**Background**
Screening and diagnostics labs fill and copy 96- and 384-well plates all day. Hand pipettes are slow and tiring for this, and full liquid-handling robots cost too much for a small lab. We need a benchtop pipetting robot that works all 96 channels at once. A user stands at it, so not every motion has to be automatic.

**Goals**
- Draw and dispense 0.5 to 300 µl per channel, settable in steps of 0.1 µl or finer, and blow out the last drop.
- Hold a source and a destination plate, up to 30 mm high, and reach every well of both formats within 1 mm of its centre.
- Fit and drop all 96 tips without muscle force. No routine action needs over 30 N.
- Hold the plates at any working height with 10 N of labware aboard.
- The pipetting unit comes out without tools. Parts that seal in the tips can be replaced singly.
- Works cost of at most 4,000 euro at 400 machines a year.

**Constraints**
- Plates and tip racks have the standard 127.76 x 85.48 mm foot, with wells at 9 or 4.5 mm pitch.
- Tips are disposable and 50 to 60 mm long, with rims 50 to 65 mm above the rack's foot. Their sockets fit a taper of 4.75 mm at its end, widening 0.07 mm per mm, and sit 7 mm deep. A tip takes 8 N to seat and 6 N to free.
- Bench space is 600 mm wide including all movement, 480 mm deep without the mains plug, and 700 mm high. Mass is at most 25 kg.
- 100 to 240 V mains, IEC 61010-1. Nothing driven moves while a user-removable cover is off.
- 15 to 35 °C, wiped with 70% ethanol, with occasional spills. Whatever holds the tip rack must survive 121 °C steam for 20 minutes.
- We assemble and test in house. Our suppliers offer castings, moulding, extrusion, sheet metal, machining, printing, coating, electronics and catalogue components.

The designer's answer:

**1. What 96 channels add up to**

Small forces per tip become large ones.
- Seating: 96 × 8 N = 768 N.
- Freeing all tips at once: 96 × 6 N = 576 N, plus seal drag, which I estimate at 2 N per piston or 192 N.
- Labware: only 10 N.

So the tips size the frame and drives, and the plates hardly load them.

**2. Motors only where a hand cannot do the job**

The cost aim decides the layout. Metering and tip pressing need motors. Lifting the table and changing plates do not, because the user is there anyway. A third motor axis for the table would add a motor, a screw and a driver to save a push of under 20 N.

Both plates stand on a hand-pushed slider with stations 165 mm apart. The alternative is a head that travels sideways, but it would take its drive along and put the 768 N off centre. With the slider, the press always acts on the machine's centre line. The slider is 345 mm long and sweeps 510 mm, within the 600 mm allowed.

**3. A 4 mm piston**

Its area gives 12.57 µl per mm, so 300 µl takes 23.9 mm. I provide 26 mm (327 µl) and 2 mm of blow-out. A 1.8° stepper on a 2 mm lead moves 0.005 mm per half step, or 0.063 µl.
- A 5 mm piston would give 0.098 µl, right at the limit, and leave 1.5 mm between seal glands.
- A 3 mm piston would need a 42 mm stroke and a taller head.

**4. Seals that stand still**

Seals moving with the pistons would need 96 finely finished bores. Instead, a 3.8 x 1.5 O-ring sits in a 6.5 mm gland at the top of each cylinder. Its squeeze is (1.5 − 1.25)/1.5 = 17% before stretch. The 4.2 mm bore seals nothing, so it is simply drilled.

The seal plate shuts the glands. Each piston floats 0.15 mm sideways in its plate to find its seal. A foam pad holds its head down with about 7 N against 2 N of drag, so reversal loses no stroke while the foam is new. How much of the 7 N it keeps with age is to be tested.

The cones are separate stainless nozzles with M5 threads and a hexagon socket, so one bent cone does not scrap the block. Two bands, each 0.5 mm wide, seal on the tip's taper.

**5. Pressing tips on**

A hand lever held to 30 N would need a ratio of 26:1, or 130 mm of hand travel for a 5 mm press, and nothing would limit its force. A second lead-screw stepper does it, rated 900 N and limited by its current.

The user pushes a handle in by 15 mm. Two prongs then enter the column above a yoke, which lifts them and the table. The loader runs only while a sensor sees a prong right in.
- **Prongs:** 3.6 x 6 mm, 384 N each. At the root, 384 × 9 / 21.6 = 160 MPa, or 213 MPa if the load sits at the yoke's back edge. Annealed 304 would be at its limit, so the fork is 17-4PH, which yields above 500 MPa in any aged condition.
- **Arms:** the tips load the table 65 mm in front of the yoke, giving 50 N m. Between table and lift plate, each 4 mm arm is about 21 mm deep at its narrowest: 25,000 / 294 = 85 MPa. Even if the 2 mm inside corner doubles that, 170 MPa is below the 205 MPa at which annealed 304 yields.
- **Reach:** an aluminium tip holder raises the rack by 32 mm. Racks 50 to 65 mm high then need 29 to 14 mm of the loader's 34 mm.

**6. Dropping tips in three groups**

Past blow-out, the piston plate pushes four rods and drives the ejector plate down 6 mm. Freeing all tips together would take 576 + 192 + 58 N (springs) = 826 N of the motor's 900 N. Steps of 0.75 mm under the plate free four columns at a time, which takes 442 N.

**7. A table that floats, then locks**

The table travels 160 mm on two ball rails. A 32 N gas spring carries most of its estimated 36 N. With 10 N of labware, 14 N is left to hold.

One spring drives two rubber-faced rams against steel strips with 46 N each. At a friction of 0.6 they hold 55 N. Pulling the brake handle 10 mm draws the rams back past a crest, so the brake stays off and the hand is free. Detents would be simpler but would fix the dipping depth in steps.

**8. Wells at half the pitch**

For 384-well plates, each nest holds a tray that shifts 2.25 mm each way in both directions. A cross key keeps it square and ball plungers hold it. No motor is needed. A fixed right nest would save a tray but serve only 96-well plates and tip racks, so a 384-to-384 copy would mean swapping plates on the left. Each nest is 164 mm wide, which sets the stations 165 mm apart.

The right tray also takes the 768 N press. The tip holder stands over the nest's floor on three sides. Only its front wall, 4.7 x 32 mm, bridges the 104.5 mm way of the cross key. Half the load bends that wall by 5 × 384 × 104.5³ / (384 × 69,000 × 12,900) = 0.006 mm, so the tray does not touch the key's tongue 0.1 mm below it. For tips the tray must stand at its middle click, or the cones would meet the rims. The screen asks for this before the loader runs.

**9. A head that slides out**

The seal plate's ends are tongues in two grooved ledges. The press force goes from the block into these tongues, not through the seal plate's screws. The user pulls off the magnet-held cover, undoes a knurled nut by three turns and two thumb screws by nine, and slides the head out. The motors' supply runs through the cover's switch.

**10. Frame and housing**

Two 8 mm aluminium cheeks are dowelled and screwed to 10 mm plates. A casting would need the same faces machined and a pattern as well. The housing's shells, cap, cover and console are flame-retardant PC-ABS. Rims on the console turn spills over the nose, and the base's wells drain, with a dam in front of the mains bay.

**Making 400 a year**
- Mill from 6061: base, table, slider, nests, tip holder, head plates, ledges and crosshead. Inside corners are round and set-ups few.
- Laser-cut, then drill in jigs: cheeks, arms and yoke. Laser-cut complete: the fork and thin plates.
- Laser, bend and powder coat: column and rear panels.
- Mould in aluminium tools: shells, cap, cover, console and handles, with even walls and draft.
- Pistons, 38,400 a year: head from wire, then grind and polish. Nozzles, the same number: turn from bar.
- Buy: motors with screws, rails, gas spring, supply, screen, sensors, O-rings and fasteners.

**Assembly**
1. Build the column aside: rails set from datum pins, lift plate, gas spring, brake, arms, loader and controller.
2. Fix the cheeks to the base. Dowel and screw column, piston drive, ledges and bridge between them.
3. Fit the drives' sensors. Centre each motor on its nut, then tighten it. Lay most of the wiring.
4. Fit column panel and console, then the table with its slider.
5. Fit the rear panel, cap and shells.
6. Build and leak-test the head, slide it in, fit the cover, then calibrate.

**Check against the brief**

| Target | Verdict |
|---|---|
| 0.5 to 300 µl, blow-out | Stroke met: 327 µl plus 25 µl. Accuracy at 0.5 µl to be tested |
| Steps of 0.1 µl | Met: 0.063 µl |
| Two plates, both formats, 30 mm high | Met: both trays shift 2.25 mm each way, so either nest serves both formats. The tray's floor rises from 104 to 264 mm, so tips ending at 246 to 256 mm clear a 30 mm plate and reach its bottom |
| Within 1 mm of well centre | To be tested; play in the nest takes up to 0.36 mm along either side |
| Tips on and off by motor | Dropping is within rating: 442 of 900 N. Pressing takes 768 N, 14 N for the table and 55 N if the brake is on: 837 N, too close on an estimated friction, so the loader's thrust must be measured before release. Sealing and release to be tested |
| Hand force 30 N | Worked values: coupling nut 23 N at each finger, cover 22 N, brake 20 N, slider 16 N; to be tested. Carrying the head takes an estimated 28 N, which stays open until it is weighed |
| Holds 10 N of labware | Estimated 55 N against 14 N; to be tested |
| Head out without tools, single cones replaceable | Met; to change a cone, the ejector plate must come off first, because the cone's 7 mm flange does not pass its 6 mm hole |
| Racks 50 to 65 mm | Met |
| Space | Met: 510 wide in use, 418 deep over the mains switch, 620 high. The loose tip holder, drawn behind the machine, would make it 520 deep; it must be kept beside the housing under the slider, where its 37 mm fit below 84 mm |
| 25 kg | Met: 21.2 kg |
| Mains range | To be tested; the 24 V supply is ordered for 100 to 240 V |
| No drive with cover off | Met by the circuit |
| IEC 61010-1 | Missed: a free hand can reach under the press, and no catch keeps the head from sliding off its ledges; the rest is to be tested |
| Temperature, ethanol, spills | To be tested |
| Steam at 121 °C | Tip holder is anodised aluminium; to be tested |
| 4,000 euro | Not costed; two motors instead of three, hand-moved plates and drilled cylinders serve it, but parts, tools and labour must be added up before release |

Two safety needs are missed, and I cannot accept either. The head has no catch at the outer end of its ledges, so a second hand must go under its estimated 2.9 kg. A catch must stop it while the tongues still carry it, and open only to a hand that already holds the head. Its place, the travel at which it stops the head and the way that hand frees it have still to be worked out. The tip handle occupies only one hand, so the other could still reach under the press, and once the prongs are loaded, friction keeps them in even if the handle is let go. The loader must also need a hold-to-run switch in the handle and a button for the other hand, beyond one hand's span from it, and stop when either is let go. Still to be worked out are a place for that button on a housing only 186 mm wide, the switch's cable along the table's 160 mm of travel, and the circuit that stops the motor.

The model that follows has neither the catch nor the two-hand control, and I will release it only when both are in.

design.py (build123d, millimetres) builds the pieces and their assembly, and ends with product, the parts list, where each made piece names the folder of its shop programs. Its other words: bodies: what moves as one, the first standing still; joins: how the copies of a body hold; joints: a tree, each at 0 in the pose drawn; after: joints that move first; stops: copies that meet at the end of a range; loops: pins that close a linkage; couples: gears, screws, belts and cables; followers: pushed along until they touch; springs: their two ends; order: each copy with the way it comes from, and how far; show: about six seconds of the product at work; comes_out: pulls right out; along: threaded on before the wire is fixed; beside: lies by the product; carries: the load of its use; yearly: how many are made in a year; spec: the ratings, loads, sizes and flows of such a product; aside: pushed off its place meanwhile; harnesses: wires and cables with their ends, holds and runs, cut to length. Part 1 of 3:

FILE: design.py
"""96-channel benchtop pipette, 0.5 to 300 microlitres, with a hand-lifted table and two nests.

x = 0 is the middle of the column and y = 0 its front face. Pieces of the stand and the table are
dimensioned from that datum, pieces of the head and the nests from their own upright axis.
"""
from functools import cache
from math import copysign, radians, tan

from build123d import *


LEFT, RIGHT, FRONT, BACK, DOWN, UP = (-1, 0, 0), (1, 0, 0), (0, -1, 0), (0, 1, 0), (0, 0, -1), (0, 0, 1)
SIDES = (-1, 1)
CUT = Mode.SUBTRACT
THREAD_PITCH = {2: 0.4, 3: 0.5, 4: 0.7, 5: 0.8, 6: 1, 8: 1, 12: 1}  # M8 and M12 are the sensors' fine threads
CLEARANCE = {3: 3.4, 4: 4.5, 5: 5.5}
COUNTERBORE = {3: 6.5, 4: 8}
DOWEL = 5  # in reamed holes

# Housing
HALF, NOSE_Y, REAR_Y = 93, -259, 156
NOSE_R, CORNER_R = 28, 20
FOOT_H, WELL_Z, BASE_Z = 5, 10, 27
WALL, DRAFT = 3, 0.5
CREASE_Y, DECK_Z, SLOPE = -166, 48, 8.4  # the sloping nose meets the flat deck here
KNEE_Z, KNEE_R = DECK_Z - CREASE_Y * tan(radians(SLOPE)), 22  # the deck's rims meet the column here
FACE_Y, SEAM_Y, CHIN_Z = -126, -46, 320  # front cover
GLOW_Z, CAP_Z, ROOF_Z, ROOF_SLOPE, TOP_Z, BOSS_Y = 561, 566, 578, 1.8, 620, -66
WINDOW_Z, COVER_GAP, MAGNET_Z = 350, 0.5, (375, 537)
SLOT_X, SLOT_W, SLOT_Z = 62.5, 9.5, (60, 265.5)  # long slots
PRONG_X, RIM_Z = 27, 177  # short slots
PANEL_T, PANEL_R, EAR_Y, LAMP_WINDOW = 1.5, 14, -44, 34
SHELL_LIP = 58  # the side shells reach round the back to here
FLANGE = (SEAM_Y - 15.5, SEAM_Y + 1.5), (382, 556)  # their screw flange is the floor of the finger notch
SCREEN_Y = -45  # down the slope from the crease
REAR_T, REAR_FACE, REAR_EDGE, REAR_Z = 3, 152.9, 126, (28, 565)
SUPPLY_Z, INLET_Z, EARTH = 225, 65, (45, 60)

# Frame
CHEEK_X, CHEEK_T, CHEEK_Y = 74, 8, (-100, 146)
FRAME_X, FRAME_Z = CHEEK_X + CHEEK_T, CHIN_Z + PANEL_T
PLATE_T, SPINE_Y, BRIDGE_Z, HEAD_PLATE_Z = 10, 52, 507, 333
SPINE_BACK, MOTOR_Z = SPINE_Y + PLATE_T, BRIDGE_Z + PLATE_T
GUIDE_H, CARRIAGE_L, RAIL_PITCH = 16, 58.8, 40  # miniature profile rail 15, long carriage
LIFT, LIFT_X, LIFT_Z, LIFT_RAIL = 160, 40, 114, 220
CARRIAGE_Y = SPINE_Y - GUIDE_H
STRUT_Y, STRUT_Z = 44, 235
LOADER, LOADER_Y, DRIVE_RAIL, LEAD = 34, 21, 96, 2
SHOULDER_Z = RIM_Z - 21.5  # of the loader yoke, at rest
OVERRUN, BUFFER = 0.5, 3  # of the drives to their stops; rubber at the stops of table and slider
WIRE_HOLE = (-52, 326)

# Head
AXIS_Y, PITCH, COLUMNS, ROWS = -58, 9, 12, 8  # wells 96 of ANSI/SLAS 4
CONE_Z, EJECTOR_Z, BLOCK_Z = 299, 306.5, 318
SEAL_Z, SEAL_T, PISTON_Z, PISTON_T, CAP_T = 362, 5, 394.5, 6, 8
BLOCK_W, BLOCK_D, PISTON_D, PISTON_L, BORE = 130, 84, 4, 66.5, 4.2
ASPIRATE, BLOW_OUT, EJECT, ROD_L = 26, 2, 6, 70  # 12.57 microlitres a millimetre
PISTON_HEAD, HEAD_SEAT, PAD_T = (6, 2), 1.5, 1.5  # the heads stand 0.5 into a foam pad, which keeps each on its seat
GLAND, GLAND_H, ROD_D, GUIDE_Z, TONGUE_EDGE = 6.5, 1.7, 6, 357, 1.2
KNOB_Z = PISTON_Z + PISTON_T + CAP_T
SEAT_H, FORK_T, RELEASE = 2.5, 6, 1080  # coupling: the spool's seat, the fork on it, degrees that free its nut

# Table
TABLE_Z, TABLE_TOP, TABLE_Y, ISLAND_Z = 64.5, 74, (-103, -8), 79.4
APRON_X, APRON_Y, APRON_Z = 70.5, -127, 62
ARM_T, BRAKE, REACH = 4, 10, 15  # arm; travels of the brake handle and the tip handle
BRAKE_FACE, TIPS_FACE, HANDLE_WALL = -148, -128, 2
RAM, RAM_Y, RAM_Z, SHOE_X, ROLLER_X = 8, 22, 69.6, 71.1, 56.2  # brake rams
SLIDER_Z, NEST_Z, FLOOR_Z, NEST_TOP, STATION, CROSS_L = 90, 97, 104, 107, 165, 226
NEST_Y = (-57, 51)  # front and back, from the head's axis
NEST_W, NEST_D = 128.4, 86.2  # SBS nest, for plates to ANSI/SLAS 1
PLATE_W, PLATE_D, HOLDER_H = 127.76, 85.48, 32  # SBS plate; the tip holder raises a rack by so much
INDEX, TRAY_Z, KEY_Z, TAB_X = PITCH / 4, 100, 102, 68.5
DETENT_Y, PEG_Y = -28, 5


def at(out, points):
    """Places on a face, their z axes pointing out of it."""
    return [Plane(p, z_dir=out).location for p in points]


def flanks(x, spots):
    """Places on a left and a right face, at each (y, z)."""
    return [p for s in SIDES for p in at((s, 0, 0), [(s * x, y, z) for y, z in spots])]


def four(place, x, y):
    return [place * Pos(a * x, b * y) for a in SIDES for b in SIDES]


def upright(x, y, z):
    """A rail or carriage on a wall that faces forward."""
    return Plane((x, y, z), x_dir=UP, z_dir=FRONT).location


def rail_holes(rails, length):
    count = (length - 12) // RAIL_PITCH + 1
    return [r * Pos((k - (count - 1) / 2) * RAIL_PITCH, 0) for r in rails for k in range(count)]


def datum_pins(rails, length):
    """A rail is pushed against two pins before it is screwed down."""
    return [r * Pos(s * (length / 2 - 12), 7.5 + DOWEL / 2) for r in rails for s in SIDES]


def carriage_holes(*carriages):
    return [p for c in carriages for p in four(c * Pos(0, 0, GUIDE_H), 12.5, 12.5)]


# Places of the units
AXIS = Pos(0, AXIS_Y)
RIGHT_AXIS = Pos(STATION, AXIS_Y)
FLIP = Rot(180, 0, 0)
GRID = [((c - (COLUMNS - 1) / 2) * PITCH, (r - (ROWS - 1) / 2) * PITCH) for c in range(COLUMNS) for r in range(ROWS)]
NOSE_TOP = Pos(0, CREASE_Y, DECK_Z) * Rot(SLOPE, 0, 0)
ROOF = Pos(0, FACE_Y, ROOF_Z) * Rot(ROOF_SLOPE, 0, 0)
LIFT_RAILS = [upright(s * LIFT_X, SPINE_Y, LIFT_Z + LIFT / 2) for s in SIDES]
LIFT_CARRIAGES = [upright(s * LIFT_X, SPINE_Y, LIFT_Z) for s in SIDES]
DRIVE_Z = BRIDGE_Z - OVERRUN - DRIVE_RAIL / 2
DRIVE_RAILS = [upright(0, y, DRIVE_Z) for y in (-PLATE_T, SPINE_Y)]
DRIVE_CARRIAGES = [upright(0, y, DRIVE_Z + LOADER / 2 - rise) for y, rise in ((-PLATE_T, ASPIRATE), (SPINE_Y, LOADER))]
CROSS_RAIL, CROSS_CARRIAGE = (Pos(x, AXIS_Y, SLIDER_Z) * FLIP for x in (STATION / 2, 0))
MOTORS = [Pos(0, y, MOTOR_Z) for y in (AXIS_Y, LOADER_Y)]
NUTS = [Pos(0, y, BRIDGE_Z - OVERRUN - rise) for y, rise in ((AXIS_Y, ASPIRATE), (LOADER_Y, LOADER))]
HOME_SENSORS = [Pos(-37, y, BRIDGE_Z) for y in (AXIS_Y, LOADER_Y)]
HEIGHT_SENSOR = Pos(52, CARRIAGE_Y - PLATE_T / 2, BRIDGE_Z)
TIP_SENSOR = upright(-4.5 * PITCH, PANEL_T, 296)  # looks at the last tip of the second column
FORK_SENSOR = Pos(-PRONG_X, 0, 348)  # looks down on the yoke's shoulder, where a prong shows only when it is right in
INTERLOCK = Plane((CHEEK_X, -90, 528), x_dir=DOWN, z_dir=LEFT).location  # the motors' supply runs through it
BUTTON_X, BUTTON_Y, BUTTON_TRAVEL = -2.5, 8.1, 0.8  # its plunger, as the front cover presses it
HOLDER = Pos(115, 215, 0)  # it stands by on the bench
RIMS = [upright(s * PRONG_X, 0, RIM_Z) for s in SIDES]
SUPPLY = Plane((0, REAR_FACE - REAR_T, SUPPLY_Z), x_dir=DOWN, z_dir=FRONT).location
INLET = Plane((0, REAR_FACE, INLET_Z), x_dir=LEFT, z_dir=BACK).location
MAIN_BOARD = Plane((0, SPINE_BACK + 8, 425), x_dir=LEFT, z_dir=BACK).location
FRONT_BOARD = Plane((0, CHEEK_Y[0], 557), x_dir=RIGHT, z_dir=FRONT).location
BOARD_T, SPACER = 1.6, 3
LAMP_BOARD = Pos(0, -PLATE_T / 2, HEAD_PLATE_Z - SPACER) * FLIP
BOARDS = {"main": (130, 110, [(a * 60, b * 50) for a in SIDES for b in SIDES]),  # width, height, screw holes
          "front": (164, 26, [(s * 78, 0) for s in SIDES]),
          "lamp": (124, 16, [(s * 38, 0) for s in SIDES])}
PUSH_RODS = four(Pos(0, 0, BLOCK_Z), 59, 26)
GUIDE_RODS = [Pos(s * 60, 0, GUIDE_Z) for s in SIDES]
RAMS = [Pos(0, RAM_Y, RAM_Z) * Rot(0, 0, a) for a in (180, 0)]
ROLLER = Pos(ROLLER_X, 0, RAM / 2)
STATION_PLUNGER = Pos(0, DETENT_Y, SLIDER_Z - 0.2)
INDEX_PLUNGERS = at(BACK, [(0, -51, 101)]) + at(UP, [(0, -30, KEY_Z)])
TABS = [Pos(s * TAB_X, -36, NEST_TOP) for s in SIDES]

# Screw patterns: each place lies in the joint face and points toward the screw's head
CHEEK_MID, SPINE_MID, LEDGE_MID = CHEEK_X + CHEEK_T / 2, SPINE_Y + PLATE_T / 2, 69.5
BASE_SCREWS = at(DOWN, [(s * CHEEK_MID, y, BASE_Z) for s in SIDES for y in (25, 70, 105)])
SPINE_SCREWS = flanks(CHEEK_X, [(SPINE_MID, z) for z in (45, 190, 335, 480)])
BRIDGE_SCREWS = flanks(CHEEK_X, [(y, BRIDGE_Z + PLATE_T / 2) for y in (-85, -20, 50)])
HEAD_PLATE_SCREWS = flanks(CHEEK_X, [(-PLATE_T / 2, z) for z in (350, 485)])
LEDGE_SCREWS = flanks(CHEEK_X, [(AXIS_Y + s * 20, 353) for s in SIDES])
REAR_SCREWS = flanks(CHEEK_X, [(135, z) for z in (60, 300, 540)])
CAP_SCREWS = flanks(FRAME_X, [(-80, 555), (105, 555)])
FLANGE_SCREWS = flanks(FRAME_X, [(-56, 390), (-56, 535)])
SHELL_SCREWS = at(BACK, [(s * 64, REAR_FACE, z) for s in SIDES for z in (45, 320, 550)])
CONSOLE_SCREWS = at(DOWN, [(s * 74, y, BASE_Z) for s in SIDES for y in (-185, -50)])
PANEL_SCREWS = at(FRONT, [(s * CHEEK_MID, PANEL_T, 37) for s in SIDES])
EAR_SCREWS = at(DOWN, [(s * CHEEK_MID, -34, FRAME_Z) for s in SIDES])
MOTOR_SCREWS = [p for m in MOTORS for p in four(m, 23.57, 23.57)]  # NEMA 23
NUT_SCREWS = [p for n in NUTS for p in four(n, 7.5, 7.5)]
ARM_SCREWS, ARM_PINS = (flanks(SLOT_X, [(CARRIAGE_Y - PLATE_T / 2, LIFT_Z + s * z) for s in SIDES]) for z in (4.5, 24))
GUIDE_SCREWS = four(upright(0, CARRIAGE_Y - PLATE_T, RAM_Z), 8, 38)
TOE_SCREWS = at(DOWN, [(s * 86, y, BASE_Z) for s in SIDES for y in (-150, -15, 88)])
TABLE_SCREWS = flanks(SLOT_X, [(AXIS_Y + y, (TABLE_Z + TABLE_TOP) / 2) for y in (-37, 0, 37)])
FLOOR_SCREWS, APRON_SCREWS = (four(Pos(0, AXIS_Y, TABLE_Z) * FLIP, x, 25) for x in (36.5, 52))
LID_SCREWS = four(Pos(0, AXIS_Y, ISLAND_Z), 44, 33)
HANDLE_SCREWS = at(UP, [(x, -110, TABLE_TOP + 5.1) for x in (-34, 0, 34)])
BAR_SCREWS = four(Pos(0, -30, NEST_Z), 78, 21)
SEAL_SCREWS = at(UP, [(x, s * 38, SEAL_Z) for s in SIDES for x in (-45, 0, 45)])
PISTON_SCREWS = at(UP, [(s * 5 * PITCH, y * PITCH, PISTON_Z + PISTON_T) for s in SIDES for y in (-3, 0, 3)])
FACE_SCREWS = at(FRONT, [(s * 4 * PITCH, -BLOCK_D / 2, 343) for s in SIDES])
THUMB_SCREWS = at(FRONT, [(s * LEDGE_MID, -BLOCK_D / 2, 343) for s in SIDES])
SUPPLY_SCREWS = four(SUPPLY * FLIP, 58.5, 38.5)
INLET_SCREWS = [INLET * Pos(s * 20, 0) for s in SIDES]
EARTH_STUD = at(BACK, [(EARTH[0], REAR_FACE, EARTH[1])])
EARTH_WASHERS = at(FRONT, [(EARTH[0], REAR_FACE - REAR_T - stack, EARTH[1]) for stack in (0, 6.5)])
EARTH_NUTS = [EARTH_WASHERS[0] * Pos(0, 0, 1.7), EARTH_WASHERS[1] * Pos(0, 0, 0.9)]  # the inlet's ring has the first to itself
BOND = Plane((45, SPINE_BACK, 100), x_dir=UP, z_dir=BACK).location
FORK_SENSOR_SCREWS = [FORK_SENSOR * p for p in at(BACK, [(0, 0, s * 7) for s in SIDES])]
INTERLOCK_SCREWS = [INTERLOCK * Pos(s * 4.75, 0) for s in SIDES]
STANDOFFS = [MAIN_BOARD * Pos(x, y, -8) for x, y in BOARDS["main"][2]]
FRONT_BOARD_SCREWS = [FRONT_BOARD * Pos(x, y) for x, y in BOARDS["front"][2]]
LAMP_BOARD_SCREWS = [LAMP_BOARD * Pos(x, y, -SPACER) for x, y in BOARDS["lamp"][2]]
MAGNETS = at(FRONT, [(s * CHEEK_MID, CHEEK_Y[0], z) for s in SIDES for z in MAGNET_Z])

# Dowels, stops and buffers
SPINE_PINS = flanks(CHEEK_X, [(SPINE_MID, z) for z in (60, 465)])
BRIDGE_PINS = flanks(CHEEK_X, [(y, BRIDGE_Z + PLATE_T / 2) for y in (-70, 15)])
HEAD_PLATE_PINS = flanks(CHEEK_X, [(-PLATE_T / 2, z) for z in (365, 470)])
LEDGE_PINS = flanks(CHEEK_X, [(AXIS_Y + s * 32, 353) for s in SIDES])
SPINE_RAIL_PINS = datum_pins(LIFT_RAILS[:1], LIFT_RAIL) + datum_pins(DRIVE_RAILS[1:], DRIVE_RAIL)  # the second lift rail is set from the first
PISTON_RAIL_PINS, CROSS_RAIL_PINS = datum_pins(DRIVE_RAILS[:1], DRIVE_RAIL), datum_pins([CROSS_RAIL], CROSS_L)
LIFT_PLATE_Z = (RAM_Z - 12, LIFT_Z + 30)
LIFT_BUFFERS = [p for out, z in zip((UP, DOWN), LIFT_PLATE_Z) for p in at(out, [(s * 28, CARRIAGE_Y - PLATE_T / 2, z) for s in SIDES])]
LIFT_STOPS = [upright(s * 28, SPINE_Y, z) for z in (LIFT_PLATE_Z[0] - BUFFER - 6, LIFT_PLATE_Z[1] + LIFT + BUFFER + 6) for s in SIDES]
PISTON_STOP, LOADER_STOP = upright(36, -PLATE_T, 445), upright(36, SPINE_Y, NUTS[1].position.Z - 48 - OVERRUN - 5)
SLIDER_BUFFERS = [p * FLIP for p in flanks(SLOT_X + ARM_T, [(-38, 84.4)])]
SLIDER_STOPS = at(DOWN, [(x + s * (SLOT_X + ARM_T + BUFFER + 5), -38, SLIDER_Z) for s, x in zip(SIDES, (0, STATION))])

# Coil springs: wire, outside diameter, active coils, free length, fitted length
SPRINGS = {"brake": (1.2, 7.6, 24, 56, 40), "fork": (0.5, 5, 20, 40, 30), "ejector": (0.8, 8.5, 7, 26, 21)}


# ---------------------------------------------------------------- features

def block(x, y, z, r=0, mode=Mode.ADD, taper=0):
    """A block between limits (one number: to both sides), its upright edges rounded."""
    (x0, x1), (y0, y1), (z0, z1) = (sorted(v) if isinstance(v, tuple) else (-v, v) for v in (x, y, z))
    with BuildSketch(Plane.XY.offset(z0)) as plan:
        with Locations(((x0 + x1) / 2, (y0 + y1) / 2)):
            RectangleRounded(x1 - x0, y1 - y0, r) if r else Rectangle(x1 - x0, y1 - y0)
    extrude(plan.sketch, z1 - z0, taper=taper, mode=mode)


def rod(d, low, high, places=(Pos(),), mode=Mode.ADD):
    with Locations(*[p * Pos(0, 0, (low + high) / 2) for p in places]):
        Cylinder(d / 2, high - low, mode=mode)


def cone(d_low, d_high, low, high, places=(Pos(),), mode=Mode.ADD):
    with Locations(*[p * Pos(0, 0, (low + high) / 2) for p in places]):
        Cone(d_low / 2, d_high / 2, high - low, mode=mode)


def drill(places, d, low, high):
    rod(d, low, high, places, CUT)


def tap(places, d, depth):
    """Blind threads, drilled three pitches deeper."""
    drill(places, d, -depth, 0)
    drill(places, d - THREAD_PITCH[d], -depth - 3 * THREAD_PITCH[d], 0)


def dowel(places):
    """Blind holes for pins that go in 8."""
    drill(places, DOWEL, -9, 0)
    cone(0, DOWEL, -10.5, -9, places, CUT)


def clear(places, d, grip, through=0):
    """Clearance holes, counterbored from the grip to the outer face."""
    drill(places, CLEARANCE[d], 0, grip)
    if through:
        drill(places, COUNTERBORE[d], grip, through)


def countersink(places, grip, d=3):
    """For ISO 10642."""
    rim = {3: 6.8, 5: 11.3}[d]
    clear(places, d, grip)
    cone(CLEARANCE[d], rim, grip - (rim - CLEARANCE[d]) / 2, grip, places, CUT)


def channels(z):
    return [Pos(x, y, z) for x, y in GRID]


def moved(by, places):
    return [by * p for p in places]


def right(places):
    return [p for p in places if p.position.X > 0]


def on_nests(places):
    """The same places on the left and the right nest."""
    return moved(AXIS, places) + moved(RIGHT_AXIS, places)


def outline(*corners):
    """A polygon in the open sketch; a third number rounds that corner."""
    with BuildSketch() as shape:
        Polygon(*[c[:2] for c in corners], align=None)
        for u, v, r in (c for c in corners if len(c) == 3):
            fillet(shape.vertices().sort_by_distance((u, v, 0))[0], r)
    add(shape.sketch)


def symmetric(*corners):
    """The same from its right half."""
    outline(*corners, *[(-c[0], *c[1:]) for c in reversed(corners)])


def top_edges(part, z):
    return part.edges().filter_by_position(Axis.Z, z - 0.01, z + 0.01)


# ---------------------------------------------------------------- housing

def make_base():
    with BuildPart() as base:
        with BuildSketch(Plane.XY.offset(FOOT_H)):
            symmetric((HALF, NOSE_Y, NOSE_R), (HALF, REAR_Y, CORNER_R))
        extrude(amount=BASE_Z - FOOT_H)
        block(68, (-245, 92), (WELL_Z, BASE_Z), 12, CUT)  # wire way, dammed off from the mains bay
        block(68, (97, 148), (WELL_Z, BASE_Z), 12, CUT)
        drill([Pos(s * 52, y) for s in SIDES for y in (-150, 20, 120)], 8.5, FOOT_H, WELL_Z)  # drains
        drill([Pos(0, STRUT_Y)], 4, FOOT_H, WELL_Z)  # thread for the gas spring
        clear(BASE_SCREWS, 4, 8, BASE_Z - FOOT_H)
        clear(CONSOLE_SCREWS + TOE_SCREWS, 3, 5, BASE_Z - FOOT_H)
    return base.part


@cache
def shell_body(inset):
    """The right side shell as a solid; with an inset, its hollow, which is open above, below and at the toe."""
    over, lip = 4 * inset, SHELL_LIP
    toe_y, knee_z = CREASE_Y - over, KNEE_Z - inset
    with BuildPart() as body:
        with BuildSketch(Plane.YZ.offset(lip)):
            outline((toe_y, BASE_Z - over), (REAR_Y + 9, BASE_Z - over), (REAR_Y + 9, CAP_Z + over),
                    (SEAM_Y + inset, CAP_Z + over), (SEAM_Y + inset, CHIN_Z + inset),
                    (inset, CHIN_Z + inset, PANEL_R + inset), (inset, knee_z + inset * tan(radians(SLOPE)), KNEE_R + inset),
                    (toe_y, knee_z + toe_y * tan(radians(SLOPE))))
        extrude(amount=HALF - lip + 1, taper=DRAFT)
        with BuildSketch():
            outline((lip, NOSE_Y), (HALF - inset, NOSE_Y), (HALF - inset, REAR_Y - inset - 0.35, CORNER_R - inset), (lip, REAR_Y - inset))
        extrude(amount=TOP_Z, mode=Mode.INTERSECT)
    return body.part


@cache
def make_right_shell(drilled=True):
    with BuildPart() as shell:
        add(shell_body(0))
        add(shell_body(WALL), mode=CUT)
        block(FRAME_X, (NOSE_Y, 100), (0, TOP_Z), mode=CUT)  # seam to the column panel
        with BuildSketch(Plane.YZ.offset(FRAME_X)):
            (front, back), (low, high) = FLANGE
            outline((back, low), (back, high), (front, high), (front, low))
        extrude(amount=WALL, taper=DRAFT)
        clear(right(FLANGE_SCREWS), 3, WALL)
        for w, low, high, end, taper, mode in ((9.6, 0, 6.6, HALF - 1, 0, Mode.ADD), (5.8, 2, 4.7, HALF - WALL, DRAFT, CUT)):
            with BuildSketch(Plane.YZ.offset(FRAME_X + 0.3)):  # nut pockets along the foot
                with Locations(*[(p.position.Y, BASE_Z + (low + high) / 2) for p in right(TOE_SCREWS)]):
                    Rectangle(w, high - low)
            extrude(amount=end - FRAME_X - 0.3, taper=taper, mode=mode)
        if drilled:
            drill(right(TOE_SCREWS), CLEARANCE[3], -7, 0)
            drill(right(SHELL_SCREWS), CLEARANCE[3], -1, WALL + 1)
    return shell.part


def make_left_shell(drilled=True):
    return mirror(make_right_shell(drilled), Plane.YZ)


@cache
def cap_body(inset):
    with BuildPart() as boss:
        block(37 - inset, (BOSS_Y - 32 + inset, BOSS_Y + 32 - inset), (CAP_Z + 4, TOP_Z - inset), taper=10.5)
        fillet(boss.edges().group_by(Axis.Z)[1], 10 - inset)
        fillet(boss.edges().group_by(Axis.Z)[-1], 6 - inset)
    with BuildPart() as body:
        block(HALF - inset, (FACE_Y + inset, REAR_Y - inset), (CAP_Z, TOP_Z), taper=DRAFT)  # seam to the shells
        fillet(body.edges().group_by(Axis.Z)[1], CORNER_R - inset)
        split(bisect_by=Plane(ROOF).offset(-inset), keep=Keep.BOTTOM)
        fillet(body.faces().sort_by(Axis.Z)[-1].edges(), 11 - inset)
        add(boss.part)
        fillet(body.edges(Select.NEW), 2 + inset)
    return body.part


def make_top_cap(drilled=True):
    with BuildPart() as cap:
        add(cap_body(0))
        add(cap_body(WALL), mode=CUT)
        for x, y, z in (p.position for p in CAP_SCREWS):  # tabs that reach down beside the cheeks
            ceiling = ROOF_Z + (y - FACE_Y) * tan(radians(ROOF_SLOPE)) - 2
            block((x + copysign(0.14, x), x + copysign(2, x)), (y - 7, y + 7), (z - 5, ceiling), taper=-DRAFT)
        if drilled:
            drill(CAP_SCREWS, CLEARANCE[3], -1, WALL)
    return cap.part


def make_light_bar():
    with BuildPart() as bar:
        block(HALF, (FACE_Y, 0), (GLOW_Z - 1, CAP_Z), CORNER_R, taper=1)
        block(HALF - WALL, (FACE_Y + WALL, 0), (GLOW_Z - 1, CAP_Z), CORNER_R - WALL, CUT, -1)
        block(HALF + 5, (SEAM_Y, 5), (GLOW_Z - 1, CAP_Z), mode=CUT, taper=-1)
    return bar.part


@cache
def cover_body(inset):
    with BuildPart() as body:
        with BuildSketch(Plane.XZ.offset(COVER_GAP - SEAM_Y)):
            symmetric((HALF - inset, CHIN_Z + inset), (HALF - inset, GLOW_Z - 1 - COVER_GAP + inset))
        extrude(amount=SEAM_Y - COVER_GAP - FACE_Y - inset, taper=DRAFT)
        fillet(body.edges().group_by(Axis.Y)[0].filter_by(Axis.Z), CORNER_R - inset)
    return body.part


def make_front_cover():
    with BuildPart() as cover:
        add(cover_body(0))
        add(cover_body(WALL), mode=CUT)
        with BuildPart(mode=Mode.PRIVATE) as bosses:  # for the magnets
            cone(8.8, 9.3, 0, 26, MAGNETS)
            cone(5.4, 5, 0, 21.5, MAGNETS, CUT)
            drill(MAGNETS, 6.1, 0, 3)
            cone(3, 3.6, 0, 27, [INTERLOCK * Pos(BUTTON_X, BUTTON_Y, 3.2) * Rot(-90, 0, 0)])  # presses the interlock
            add(cover_body(WALL / 2), mode=Mode.INTERSECT)
        add(bosses.part)
        with BuildSketch(Plane.XY.offset(CHIN_Z - 1)):  # the head stands through here
            symmetric((FRAME_X + 0.5, CHEEK_Y[0] - 1), (FRAME_X + 2.5, 0))
        extrude(amount=6, mode=CUT)
        with BuildSketch(Plane.XZ.offset(-FACE_Y)):
            with Locations((0, WINDOW_Z)):
                RectangleRounded(42, 17, 4)
        extrude(amount=-WALL, mode=CUT)
        with BuildSketch(Plane.YZ):  # finger notches
            outline((SEAM_Y - 4.5, 431, 2), (SEAM_Y + 1, 430.5), (SEAM_Y + 1, 552.5), (SEAM_Y - 4.5, 552, 2))
        extrude(amount=HALF + 1, both=True, mode=CUT)
    return cover.part


@cache
def nose_body(inset):
    with BuildPart() as body:
        block(HALF - inset, (NOSE_Y + inset, 0), (BASE_Z, 80), taper=1)
        fillet(body.edges().group_by(Axis.Z)[1], NOSE_R - inset)
        split(bisect_by=Plane(NOSE_TOP).offset(-inset), keep=Keep.BOTTOM)
        if not inset:
            fillet(body.faces().sort_by(Axis.Z)[-1].edges(), 2.5)
        split(bisect_by=Plane(Pos(0, CREASE_Y, BASE_Z) * Rot(90 + DRAFT, 0, 0)))
    return body.part


def deck_body(inset):
    """The deck, which sweeps up to the column, and all under it."""
    with BuildPart() as body:
        with BuildSketch(Plane.YZ):
            outline((NOSE_Y, BASE_Z), (9, BASE_Z), (9, 80), (inset, 80), (inset, DECK_Z - inset, 25 + inset), (NOSE_Y, DECK_Z - inset))
        extrude(amount=HALF, both=True)
        if not inset:
            block(FRAME_X, (CREASE_Y - 1, 0.2), (BASE_Z, 63), mode=Mode.INTERSECT, taper=DRAFT)
    return body.part


def deck_rims():
    """Walls that close the deck's sides up to the shells, so that a spill runs off over the nose."""
    with BuildPart() as rims:
        with BuildSketch(Plane.YZ):
            outline((CREASE_Y, DECK_Z - 1), (0, DECK_Z - 1), (0, 120), (0, KNEE_Z, KNEE_R), (CREASE_Y, DECK_Z))
        extrude(amount=HALF, both=True)
        block(FRAME_X, (CREASE_Y - 1, 0.2), (BASE_Z, 81), mode=Mode.INTERSECT, taper=DRAFT)
        block(FRAME_X - 2.6, (NOSE_Y, 9), (BASE_Z, 90), mode=CUT, taper=-DRAFT)
    return rims.part


def glass_outline(play):
    symmetric((87 + play, -88.5 - play, 22 + play), (87 + play, -2 + play, 1 + play))


def make_console():
    with BuildPart() as console:
        add(deck_body(0) + deck_rims() - deck_body(WALL))
        add(nose_body(0) - nose_body(WALL))
        for boss in CONSOLE_SCREWS:
            high = DECK_Z - BASE_Z - 2 + min(0, boss.position.Y - CREASE_Y) * tan(radians(SLOPE))
            cone(6.6, 6.2, -high, 0, [boss])
            cone(2.1, 2.4, 2 - high, 0, [boss], CUT)
        with BuildSketch(Plane(NOSE_TOP)):
            glass_outline(0.3)
        extrude(amount=-1, mode=CUT)
        with BuildSketch(Plane(NOSE_TOP * Pos(0, SCREEN_Y))):
            Rectangle(120, 69)
        extrude(amount=WALL + 1, dir=DOWN, mode=CUT)
    return console.part


def make_column_panel():
    with BuildPart() as panel:
        with BuildSketch(Plane.YZ):
            outline((0, REAR_Z[0]), (PANEL_T, REAR_Z[0]), (PANEL_T, FRAME_Z, PANEL_R + PANEL_T),
                    (EAR_Y, FRAME_Z), (EAR_Y, CHIN_Z), (0, CHIN_Z, PANEL_R))
        extrude(amount=FRAME_X - 0.2, both=True)
        block(BLOCK_W / 2 + 1, (EAR_Y, -PANEL_R - 1), (CHIN_Z - 1, FRAME_Z), mode=CUT)  # round the head
        block(LAMP_WINDOW, (EAR_Y, PANEL_T), (CHIN_Z - PANEL_R - 2, FRAME_Z), mode=CUT)  # table light
        with BuildSketch(Plane.XZ):
            with Locations(*[(s * SLOT_X, sum(SLOT_Z) / 2) for s in SIDES]):
                SlotOverall(SLOT_Z[1] - SLOT_Z[0], SLOT_W, rotation=90)
            with Locations(*[(s * PRONG_X, RIM_Z) for s in SIDES]):
                SlotOverall(49.2, 7.6, rotation=90)
        extrude(amount=-PANEL_T, mode=CUT)
        clear(PANEL_SCREWS + EAR_SCREWS, 3, PANEL_T)
        drill([TIP_SENSOR], 8.2, 0, PANEL_T)
    return panel.part


def make_slot_rim():
    with BuildPart() as rim:
        with BuildSketch():
            RectangleRounded(56, 11, 4)
        extrude(amount=1.5)
        fillet(rim.edges().group_by(Axis.Z)[-1], 0.6)
        with BuildSketch():
            SlotOverall(49, 7.4)
        extrude(amount=-PANEL_T)
        with BuildSketch():
            SlotOverall(46, 4.4)
        extrude(amount=2, both=True, mode=CUT)
    return rim.part


def rear_openings():
    with Locations((0, INLET_Z)):
        RectangleRounded(27.5, 47.5, 1)  # IEC 60320 C14 inlet with switch
    with Locations((0, 330), (0, 370), (0, 480), (0, 520)):
        with GridLocations(8, 1, 13, 1):
            SlotOverall(30, 3, rotation=90)


def make_rear_panel():
    inner = CHEEK_X - REAR_T
    with BuildPart() as panel:
        with BuildSketch(Plane.XY.offset(REAR_Z[0])):
            symmetric((inner, REAR_FACE - REAR_T, REAR_T), (inner, REAR_EDGE), (CHEEK_X, REAR_EDGE), (CHEEK_X, REAR_FACE, 2 * REAR_T))
        extrude(amount=REAR_Z[1] - REAR_Z[0])
        with BuildSketch(Plane.XZ.offset(-REAR_FACE)):
            rear_openings()
        extrude(amount=REAR_T, mode=CUT)
        drill(REAR_SCREWS + SHELL_SCREWS + INLET_SCREWS, 3, -REAR_T, 0)
        drill(EARTH_STUD, 4, -REAR_T, 0)  # a pad 14 across is masked from the powder
        clear(SUPPLY_SCREWS, 3, REAR_T)
    return panel.part


# ---------------------------------------------------------------- frame and drives

def make_cheek():
    front, back = CHEEK_Y
    lug = MAGNET_Z[0] - 4.7  # catches the front cover under its lower boss
    with BuildPart() as cheek:
        with BuildSketch(Plane.YZ.offset(CHEEK_X)):
            outline((PANEL_T, BASE_Z), (back, BASE_Z), (back, CAP_Z, 4), (front, CAP_Z, 2), (front, lug), (front - 6, lug, 2),
                    (front - 6, lug - 8, 2), (front, lug - 8), (front, FRAME_Z, 2), (PANEL_T, FRAME_Z, 8))
            for y, z, w, h in ((40, 142, 18, 190), (27, 365, 34, 230), (97, 175, 58, 240), (97, 425, 58, 200), (-56, 450, 70, 100), (-25, 545, 40, 22)):
                with Locations((y, z)):
                    RectangleRounded(w, h, 6, mode=CUT)  # hand holes
        extrude(amount=CHEEK_T)
        clear(right(SPINE_SCREWS + BRIDGE_SCREWS + HEAD_PLATE_SCREWS + LEDGE_SCREWS), 4, CHEEK_T)
        clear(right(REAR_SCREWS), 3, CHEEK_T)
        drill(right(SPINE_PINS + BRIDGE_PINS + HEAD_PLATE_PINS + LEDGE_PINS), DOWEL, 0, CHEEK_T)
        drill(INTERLOCK_SCREWS, 2, -CHEEK_T, 0)
        drill(right(CAP_SCREWS + FLANGE_SCREWS), 3, -CHEEK_T, 0)
        tap(right(BASE_SCREWS), 4, 10)
        tap(right(PANEL_SCREWS + EAR_SCREWS + FRONT_BOARD_SCREWS), 3, 8)
        drill(right(MAGNETS), 6.1, -3, 0)
        cone(0, 6.1, -4.8, -3, right(MAGNETS), CUT)
    return cheek.part


def make_spine():
    with BuildPart() as spine:
        block(CHEEK_X, (SPINE_Y, SPINE_BACK), (BASE_Z, BRIDGE_Z))
        with BuildSketch(Plane.XZ.offset(-SPINE_BACK)):
            with Locations((0, 130), (0, 280)):
                RectangleRounded(40, 130, 10)
        extrude(amount=PLATE_T, mode=CUT)
        tap(SPINE_SCREWS, 4, 10)
        dowel(SPINE_PINS)
        drill(SPINE_RAIL_PINS, DOWEL, -PLATE_T, 0)
        drill([BOND], 4, -PLATE_T, 0)
        drill(rail_holes(LIFT_RAILS, LIFT_RAIL) + rail_holes(DRIVE_RAILS[1:], DRIVE_RAIL) + STANDOFFS, 3, -PLATE_T, 0)
        drill(LIFT_STOPS + [LOADER_STOP], 6, -PLATE_T, 0)
        drill([upright(WIRE_HOLE[0], SPINE_Y, WIRE_HOLE[1])], 16, -PLATE_T, 0)
    return spine.part


def make_head_plate():
    with BuildPart() as plate:
        block(CHEEK_X, (-PLATE_T, 0), (HEAD_PLATE_Z, BRIDGE_Z))
        tap(HEAD_PLATE_SCREWS, 4, 10)
        dowel(HEAD_PLATE_PINS)
        drill(PISTON_RAIL_PINS, DOWEL, -PLATE_T, 0)
        tap(LAMP_BOARD_SCREWS, 3, 8)
        drill(rail_holes(DRIVE_RAILS[:1], DRIVE_RAIL) + FORK_SENSOR_SCREWS, 3, -PLATE_T, 0)
        drill([PISTON_STOP], 6, -PLATE_T, 0)
    return plate.part


def make_motor_bridge():
    with BuildPart() as bridge:
        block(CHEEK_X, (-94, SPINE_BACK), (BRIDGE_Z, MOTOR_Z))
        tap(BRIDGE_SCREWS, 4, 10)
        dowel(BRIDGE_PINS)
        drill(MOTORS, 39.2, -PLATE_T, 0)  # the NEMA 23 pilots float: each motor is centred on its raised nut, then screwed down
        drill(MOTOR_SCREWS, 4, -PLATE_T, 0)
        drill(HOME_SENSORS, 8, 0, PLATE_T)
        drill([HEIGHT_SENSOR], 12, 0, PLATE_T)
    return bridge.part


def make_crosshead():
    low, top, back = KNOB_Z + SEAT_H, NUTS[0].position.Z, -PLATE_T - GUIDE_H
    with BuildPart() as crosshead:
        block(42, (AXIS_Y - 18, back), (low, top))
        block(42, (AXIS_Y - 18, back - 14), (low + FORK_T, top - 10), mode=CUT)
        chamfer(crosshead.edges().group_by(Axis.Y)[0], 0.8)
        with BuildSketch(Plane(AXIS * Pos(0, 0, low))):  # fork for the head's spool
            symmetric((10, -19), (5.5, -10), (5.5, 6, 4.5))
        extrude(amount=FORK_T, mode=CUT)
        with BuildSketch(Plane.XZ.offset(-back)):  # a rebate that ends on the stop
            end = PISTON_STOP.position.Z + 5 + BLOW_OUT + EJECT + OVERRUN
            outline((29, low), (42, low), (42, end), (29, end, 4.5))
        extrude(amount=6, mode=CUT)
        drill(NUTS[:1], 14.2, -10, 0)
        drill(NUT_SCREWS[:4], 3, -10, 0)
        clear(carriage_holes(DRIVE_CARRIAGES[0]), 3, 4.5, 14)
    return crosshead.part


def make_loader_block():
    top = NUTS[1].position.Z
    with BuildPart() as loader:
        block(42, (10, CARRIAGE_Y), (top - 48, top))
        drill(NUTS[1:], 14.2, -48, 0)
        tap(NUT_SCREWS[4:], 3, 8)
        clear(carriage_holes(DRIVE_CARRIAGES[1]), 3, CARRIAGE_Y)
    return loader.part


def make_loader_yoke():
    """Hangs behind the short slots; its shoulders lift the prongs of the tip fork."""
    with BuildPart() as yoke:
        with BuildSketch(Plane.XZ.offset(-10)):
            symmetric((34, 135, 3), (34, SHOULDER_Z, 1), (20, SHOULDER_Z, 3), (20, 464, 3))
        extrude(amount=6)
        clear(carriage_holes(DRIVE_CARRIAGES[1]), 3, CARRIAGE_Y)
    return yoke.part


def make_lift_plate():
    with BuildPart() as plate:
        with BuildSketch(Plane.XZ.offset(-CARRIAGE_Y)):
            low, high = LIFT_PLATE_Z
            symmetric((46, low, 3), (46, LIFT_Z - 30, 8.5), (SLOT_X, LIFT_Z - 30), (SLOT_X, high), (12, high, 10), (12, STRUT_Z + 10, 5))
        extrude(amount=PLATE_T)
        clear(carriage_holes(*LIFT_CARRIAGES), 3, 4.5, PLATE_T)
        clear([upright(0, CARRIAGE_Y, STRUT_Z)], 4, PLATE_T)
        tap(ARM_SCREWS, 4, 10)
        dowel(ARM_PINS)
        drill(GUIDE_SCREWS, 3, -PLATE_T, 0)
    return plate.part


def make_right_arm():
    with BuildPart() as arm:
        with BuildSketch(Plane.YZ.offset(SLOT_X)):
            outline((TABLE_Y[0], TABLE_Z, 2), (16.5, TABLE_Z, 2), (16.5, 78.5, 2), (CARRIAGE_Y, 78.5, 2), (CARRIAGE_Y, LIFT_Z + 30, 2),
                    (22, LIFT_Z + 30, 2), (-2.5, 88.5, 3), (-43, 88.5, 1), (-48, 78.5, 2), (TABLE_Y[0], 78.5, 2))
        extrude(amount=ARM_T)
        clear(right(ARM_SCREWS), 4, ARM_T)
        drill(right(ARM_PINS), DOWEL, 0, ARM_T)
        countersink(right(TABLE_SCREWS), ARM_T)
    return arm.part


def make_left_arm():
    return mirror(make_right_arm(), Plane.YZ)


def make_brake_strip():
    with BuildPart() as strip:
        block(LIFT / 2 + 10, 5, (0, 1), 2)
    return strip.part


def make_brake_guide():
    """The lift plate shuts its groove, in which one spring drives the two rams apart."""
    back = CARRIAGE_Y - PLATE_T
    with BuildPart() as guide:
        block(50, (back - 11, back), (RAM_Z - 12, RAM_Z + 12))
        block(50, (back - RAM - 0.1, back), (RAM_Z - RAM / 2 - 0.04, RAM_Z + RAM / 2 + 0.04), mode=CUT)
        clear(GUIDE_SCREWS, 3, 11)
    return guide.part


def make_brake_ram():
    with BuildPart() as ram:
        with BuildSketch(Plane.ZX):
            symmetric((RAM / 2, SPRINGS["brake"][4] / 2), (RAM / 2, SHOE_X - 3, 3.5), (RAM, SHOE_X - 3), (RAM, SHOE_X))
        extrude(amount=RAM / 2, both=True)
        drill([ROLLER], 3, -RAM, 0)
    return ram.part


def make_brake_shoe():
    with BuildPart() as shoe:
        block((SHOE_X, SHOE_X + 2), RAM / 2, RAM)
    return shoe.part


# ---------------------------------------------------------------- table

def make_table():
    with BuildPart() as table:
        block(SLOT_X, TABLE_Y, (TABLE_Z, TABLE_TOP))
        block(30.2, TABLE_Y, (TABLE_Z, TABLE_Z + 6.5), mode=CUT)  # way of the tip fork
        block(19, (AXIS_Y - 19, AXIS_Y + 19), (TABLE_Z, TABLE_TOP), 3)
        for x, y, _ in (p.position for p in LID_SCREWS):  # guides of the brake slide
            block((x - 6, x + 6), (y - 5, y + 5), (TABLE_TOP, ISLAND_Z), 2)
        rod(12, TABLE_TOP, ISLAND_Z + 4, [Pos(0, DETENT_Y)])
        drill([Pos(0, DETENT_Y)], 6, TABLE_Z, SLIDER_Z)
        drill(LID_SCREWS, 3, TABLE_Z - ISLAND_Z, 0)
        drill(FLOOR_SCREWS + APRON_SCREWS, 3, TABLE_Z - TABLE_TOP, 0)
        clear(carriage_holes(CROSS_CARRIAGE), 3, 4.5, TABLE_TOP - TABLE_Z)
        tap(TABLE_SCREWS, 3, 9)
    return table.part


def make_floor_plate():
    with BuildPart() as plate:
        block(42, TABLE_Y, (TABLE_Z - 2, TABLE_Z), 2)
        clear(FLOOR_SCREWS, 3, 2)
    return plate.part


def make_keeper_plate():
    with BuildPart() as plate:
        block(61, (9, 45), (0, 2), 2)
        block(31, (0, 17), (0, 2), 1, CUT)
        drill([Pos(0, DETENT_Y - AXIS_Y)], 13, 0, 2)
        clear(moved(Pos(0, -AXIS_Y, -ISLAND_Z), LID_SCREWS), 3, 2)
    return plate.part


def make_tip_fork():
    z = (TABLE_Z + 0.1, TABLE_Z + 6.1)
    with BuildPart() as fork:
        with BuildSketch(Plane.XY.offset(z[0])):
            symmetric((30, TIPS_FACE + 2, 3.5), (30, -18), (PRONG_X + 1.8, -17), (PRONG_X + 1.8, -5, 1), (PRONG_X - 1.8, -5, 1), (PRONG_X - 1.8, -20, 3))
        extrude(amount=6)
        block(19.5, (AXIS_Y - 19 - REACH, AXIS_Y + 19), z, 1, CUT)
        block(2.8, (AXIS_Y - 19 - SPRINGS["fork"][4], AXIS_Y), z, mode=CUT)
    return fork.part


def make_tip_handle():
    """The loader runs only while this is held right in."""
    with BuildPart() as handle:
        for w, h, depth, r, mode in ((64.4, 10, 9.5, 5, Mode.ADD), (60.4, 6.3, 7.5, 3, CUT)):
            with BuildPart(mode=mode) as body:
                with BuildSketch(Plane.XZ.offset(-TIPS_FACE - 9.5)):
                    with Locations((0, TABLE_Z + 3.1)):
                        Rectangle(w, h)
                extrude(amount=depth, taper=DRAFT)
                fillet(body.edges().group_by(Axis.Y)[0].filter_by(Axis.Z), r)
    return handle.part


# Inner edge of each leg, from its roller's flank and axis: back slope, crest, ramp and the notch in which the brake is on
CAM = [(-0.6, BRAKE + 2.5), (-1, BRAKE - 1.5), (0.3, 0), (0.3, -2), (-0.9, -6)]


def make_brake_slide():
    """Pulled out, its ramps draw the rams off the strips and go past their crests, so that it stays."""
    z = (TABLE_TOP + 0.1, TABLE_TOP + 5.1)
    cam = [(ROLLER_X + 3 + x, RAM_Y + y) for x, y in CAM]
    with BuildPart() as slide:
        with BuildSketch(Plane.XY.offset(z[0])):
            symmetric((44, -124, 2), (44, -104, 1), (62, -104, 2), (62, cam[0][1]), *cam, (cam[-1][0], -4, 2.5))
        extrude(amount=5)
        block(31, (-103, DETENT_Y + 6.5 + BRAKE), z, 2, CUT)
        for x, y, _ in (p.position for p in LID_SCREWS):
            block((x - 6.25, x + 6.25), (y - 5, y + 5 + BRAKE), z, 1, CUT)
        for s in SIDES:
            block((s * 37, s * 55), (AXIS_Y - 13, AXIS_Y + 23), z, 3, CUT)
        drill(HANDLE_SCREWS, 3, -5, 0)
    return slide.part


def handle_body(inset):
    with BuildPart() as body:
        block(48 - inset, (BRAKE_FACE + inset, -90), (74, 83 - inset), 9 - inset, taper=1)
        fillet(body.edges().group_by(Axis.Z)[-1], 1.2)
        block(50, (inset - 105, -80), (74, 83), mode=CUT, taper=-1)
    return body.part


def make_brake_handle():
    """Two positions: in, the table is locked; out, it is free. Open underneath, for a fingertip behind its front wall."""
    with BuildPart() as handle:
        add(handle_body(0) - handle_body(HANDLE_WALL))
        rod(8, 0, 2, HANDLE_SCREWS)
        cone(CLEARANCE[3] + 0.2, CLEARANCE[3], 0, 5, HANDLE_SCREWS, CUT)
    return handle.part


def apron_body():
    with BuildPart() as body:
        block(APRON_X, (APRON_Y, -15), (APRON_Z, SLIDER_Z), taper=-DRAFT)
        fillet(body.edges().filter_by(Axis.Y).group_by(Axis.Z)[0], 3)
    return body.part


def handle_opening():
    with BuildPart() as opening:
        with BuildSketch(Plane.XZ.offset(-APRON_Y - WALL)):
            symmetric((33.5, APRON_Z), (33.5, 73), (49.5, 73, 1.5), (49.5, 84, 1.5))
        extrude(amount=40)
    return opening.part


def make_table_cover():
    wall = TABLE_Z - APRON_Z
    with BuildPart() as cover:
        add(apron_body())
        fillet(cover.edges().filter_by(Axis.Y).group_by(Axis.Z)[-1], 3)
        block(APRON_X - wall, (APRON_Y + WALL, 0), (TABLE_Z, SLIDER_Z), mode=CUT, taper=-DRAFT)
        block(HALF, (APRON_Y + WALL - 0.2, 0), (82.5, SLIDER_Z), mode=CUT, taper=-DRAFT)
        block(HALF, (AXIS_Y - 9, 0), (78.5, SLIDER_Z), mode=CUT, taper=-DRAFT)  # for the cross rail
        block(43, (TABLE_Y[0] - 1, 0), (APRON_Z, TABLE_Z), 2, CUT)
        block(33.5, (APRON_Y - 1, 0), (APRON_Z, TABLE_Z), mode=CUT)
        add(handle_opening(), mode=CUT)
        clear(APRON_SCREWS, 3, wall)
    return cover.part


def make_slider():
    y = (AXIS_Y + NEST_Y[0], -3)
    with BuildPart() as slider:
        block((-95, 250), y, (SLIDER_Z + 2, NEST_Z), 3)
        chamfer(top_edges(slider, NEST_Z), 0.6)
        block((-80, STATION + 80), y, (SLIDER_Z, SLIDER_Z + 2))
        for x in (STATION - 36, STATION + 36):  # finger pads
            block((x - 12, x + 12), (-108, -100), (86.5, SLIDER_Z), 2)
        under = rail_holes([CROSS_RAIL], CROSS_L)
        drill(under + on_nests(BAR_SCREWS), 3, SLIDER_Z - NEST_Z, 0)
        drill(SLIDER_STOPS, 6, SLIDER_Z - NEST_Z, 0)
        drill(CROSS_RAIL_PINS, DOWEL, SLIDER_Z - NEST_Z, 0)
        drill([Pos(x, DETENT_Y, SLIDER_Z) for x in (0, STATION)], 2.8, 0, 1.5)  # station detents
        drill([Pos(x, -8, NEST_Z) for x in (-90, 245)], 2, -5, 0)
    return slider.part


def make_tip_holder():
    """Autoclavable frame: its SBS foot stands in the right tray, and its own nest holds the tip rack within the loader's reach."""
    top = HOLDER_H + 5
    with BuildPart() as holder:
        block(PLATE_W / 2, PLATE_D / 2, (0, HOLDER_H), 3.2)
        block(NEST_W / 2 + 3, NEST_D / 2 + 3, (HOLDER_H - 4, top), 4)
        block(NEST_W / 2, NEST_D / 2, (HOLDER_H, top), 1.6, CUT)
        chamfer(top_edges(holder, top), 0.6)
        block(58, 38, (0, top), 8.5, CUT)
    return holder.part


def tray_outline(play):
    """The tray with its two ears, or with play the pocket in which it shifts."""
    w, d = NEST_W / 2 + 2 + play, NEST_D / 2 + 2 + play
    symmetric((78 + play, -d, 3.5), (78 + play, -22 + play, 3.5), (w, -22 + play, 3.5), (w, d, 3.5))


def make_index_nest():
    with BuildPart() as nest:
        block(82, NEST_Y, (NEST_Z, NEST_TOP), 2)
        with BuildSketch(Plane.XY.offset(TRAY_Z)):
            tray_outline(INDEX)
        extrude(amount=NEST_TOP - TRAY_Z, mode=CUT)
        chamfer(top_edges(nest, NEST_TOP), 0.6)
        block(50 + INDEX, (-51, 30), (NEST_Z, 104), 3.5, CUT)  # way of the cross key
        for s in SIDES:  # it drains to the back, and is rinsed from there
            block((s * 28, s * 44), (20, NEST_Y[1]), (NEST_Z, NEST_Z + 1.5), mode=CUT)
        drill(INDEX_PLUNGERS[:1], 4.1, -6, 0)
        clear(BAR_SCREWS, 3, NEST_TOP - NEST_Z)
    return nest.part


def make_cross_key():
    """Slides sideways in the nest, while the tray slides to and fro on its tongue."""
    with BuildPart() as key:
        block(50, (-50.9, 29.9), (NEST_Z, TRAY_Z - 0.2), 3.5)
        block(10, (-42, 29.9), (NEST_Z, KEY_Z))
        block(12, (-50.9, -47.6), (NEST_Z, 103.5))
        drill(INDEX_PLUNGERS[1:], 4, NEST_Z - KEY_Z, 0)
        drill([Pos(k * INDEX, 0) * INDEX_PLUNGERS[0] for k in (-1, 0, 1)], 1.7, 0, 1.1)
    return key.part

def make_index_tray():
    """Holds the plate, and clicks a quarter of the pitch each way to reach all wells of a 384-well plate."""
    top = NEST_TOP - 0.1
    with BuildPart() as tray:
        with BuildSketch(Plane.XY.offset(TRAY_Z)):
            tray_outline(0)
        extrude(amount=top - TRAY_Z)
        block(NEST_W / 2, NEST_D / 2, (FLOOR_Z, top), 1.6, CUT)
        chamfer(top_edges(tray, top), 0.6)
        drill([Pos(s * 60, 38, TRAY_Z) for s in SIDES], 3, 0, 4)  # drains
        block(10.05, NEST_D, (TRAY_Z, KEY_Z + 0.1), mode=CUT)
        drill([Pos(0, k * INDEX) * INDEX_PLUNGERS[1] for k in (-1, 0, 1)], 1.7, 0, 0.7)
        drill([t * Pos(0, s * PEG_Y) for t in TABS for s in SIDES], 3.2, TRAY_Z - NEST_TOP, 0)
    return tray.part


def make_index_tab():
    with BuildPart() as tab:
        with BuildSketch(Plane.YZ):
            outline((-18, 0.2, 1), (-7, 0.2), (-7, -0.1), (7, -0.1), (7, 10.5, 1.5), (-18, 10.5, 1.5))
        extrude(amount=2, both=True)
        with BuildSketch(Plane.YZ):
            outline((-18, 0.2, 1), (-14, 0.2), (-14, 10.5), (-18, 10.5, 1.5))
        extrude(amount=3, both=True)
        rod(3, -5, 0, [Pos(0, s * PEG_Y) for s in SIDES])
    return tab.part


def make_tray_bar():
    with BuildPart() as bar:
        block(4, 27, (0, 9.5), 1.5)
        clear([Pos(0, s * 21) for s in SIDES], 3, 4.5)
        drill([Pos(0, s * 21) for s in SIDES], 5.8, 4.5, 9.5)
    return bar.part


# ---------------------------------------------------------------- head

def make_cylinder_block(tapped=True):
    with BuildPart() as cylinders:
        block(BLOCK_W / 2, BLOCK_D / 2, (BLOCK_Z, SEAL_Z), 2)
        drill(channels(SEAL_Z), BORE, BLOCK_Z - SEAL_Z, 0)
        drill(channels(SEAL_Z), GLAND, -GLAND_H, 0)  # the O-rings are squeezed by 15%, and then fill the glands' height
        cone(GLAND, GLAND + 0.4, -0.2, 0, channels(SEAL_Z), CUT)
        if tapped:
            drill(channels(BLOCK_Z), NOZZLE_THREAD, 0, NOZZLE_TAP)
        drill(PUSH_RODS, ROD_D + 0.2, 0, SEAL_Z - BLOCK_Z)
        drill(GUIDE_RODS, ROD_D, 0, ROD_L)
        tap(GUIDE_RODS, 5, 11)
        tap(SEAL_SCREWS + FACE_SCREWS, 3, 8)
    return cylinders.part


def make_seal_plate():
    """Shuts the glands, located by the guide rods; its ends are the tongues by which the head slides into the ledges."""
    with BuildPart() as plate:
        block(69.8, BLOCK_D / 2, (SEAL_Z, SEAL_Z + SEAL_T), 2)
        chamfer(top_edges(plate, SEAL_Z + SEAL_T), TONGUE_EDGE)
        drill(channels(SEAL_Z), PISTON_D + 0.5, 0, SEAL_T)
        drill(PUSH_RODS, ROD_D + 0.3, 0, ROD_L)
        drill(GUIDE_RODS, ROD_D, 0, ROD_L)
        clear(SEAL_SCREWS, 3, SEAL_T)
    return plate.part


# Radius and height from the shoulder: two sealing bands 0.5 wide on the taper of a tip cone 200, then flange, undercut and thread
NOZZLE = [(2.1, -19), (2.39, -18.5), (2.41, -18), (2.2, -17.4), (2.2, -14.2), (2.57, -13.5), (2.585, -13), (2.4, -12.5), (2.4, -11.3),
          (2.8, -10.7), (2.8, -1.5), (3.5, -1.5), (3.5, 0)]
NOZZLE_SHANK = [(1.95, 0), (1.95, 0.7), (2.5, 1.4), (2.5, 5), (2, 5.5)]
NOZZLE_BORE, NOZZLE_THREAD, NOZZLE_TAP, NOZZLE_KEY = 2.6, 5, 7, (2.5, 3)  # screwed in with thread sealant, by a hexagon key


def make_nozzle():
    with BuildPart() as nozzle:
        with BuildSketch(Plane.XZ):
            outline((NOZZLE_BORE / 2, CONE_Z - BLOCK_Z), *NOZZLE, *NOZZLE_SHANK, (NOZZLE_BORE / 2, NOZZLE_SHANK[-1][1]))
        revolve(axis=Axis.Z)
        with BuildSketch(Plane.XY.offset(CONE_Z - BLOCK_Z)):
            RegularPolygon(NOZZLE_KEY[0] / 2, 6, major_radius=False)
        extrude(amount=NOZZLE_KEY[1], mode=CUT)
    return nozzle.part


def make_piston():
    with BuildPart() as piston:
        rod(PISTON_D, 1 - PISTON_L, 0)
        cone(PISTON_D - 0.8, PISTON_D, -PISTON_L, 1 - PISTON_L)  # lead-in for the O-ring
        rod(PISTON_HEAD[0], 0, PISTON_HEAD[1])
    return piston.part
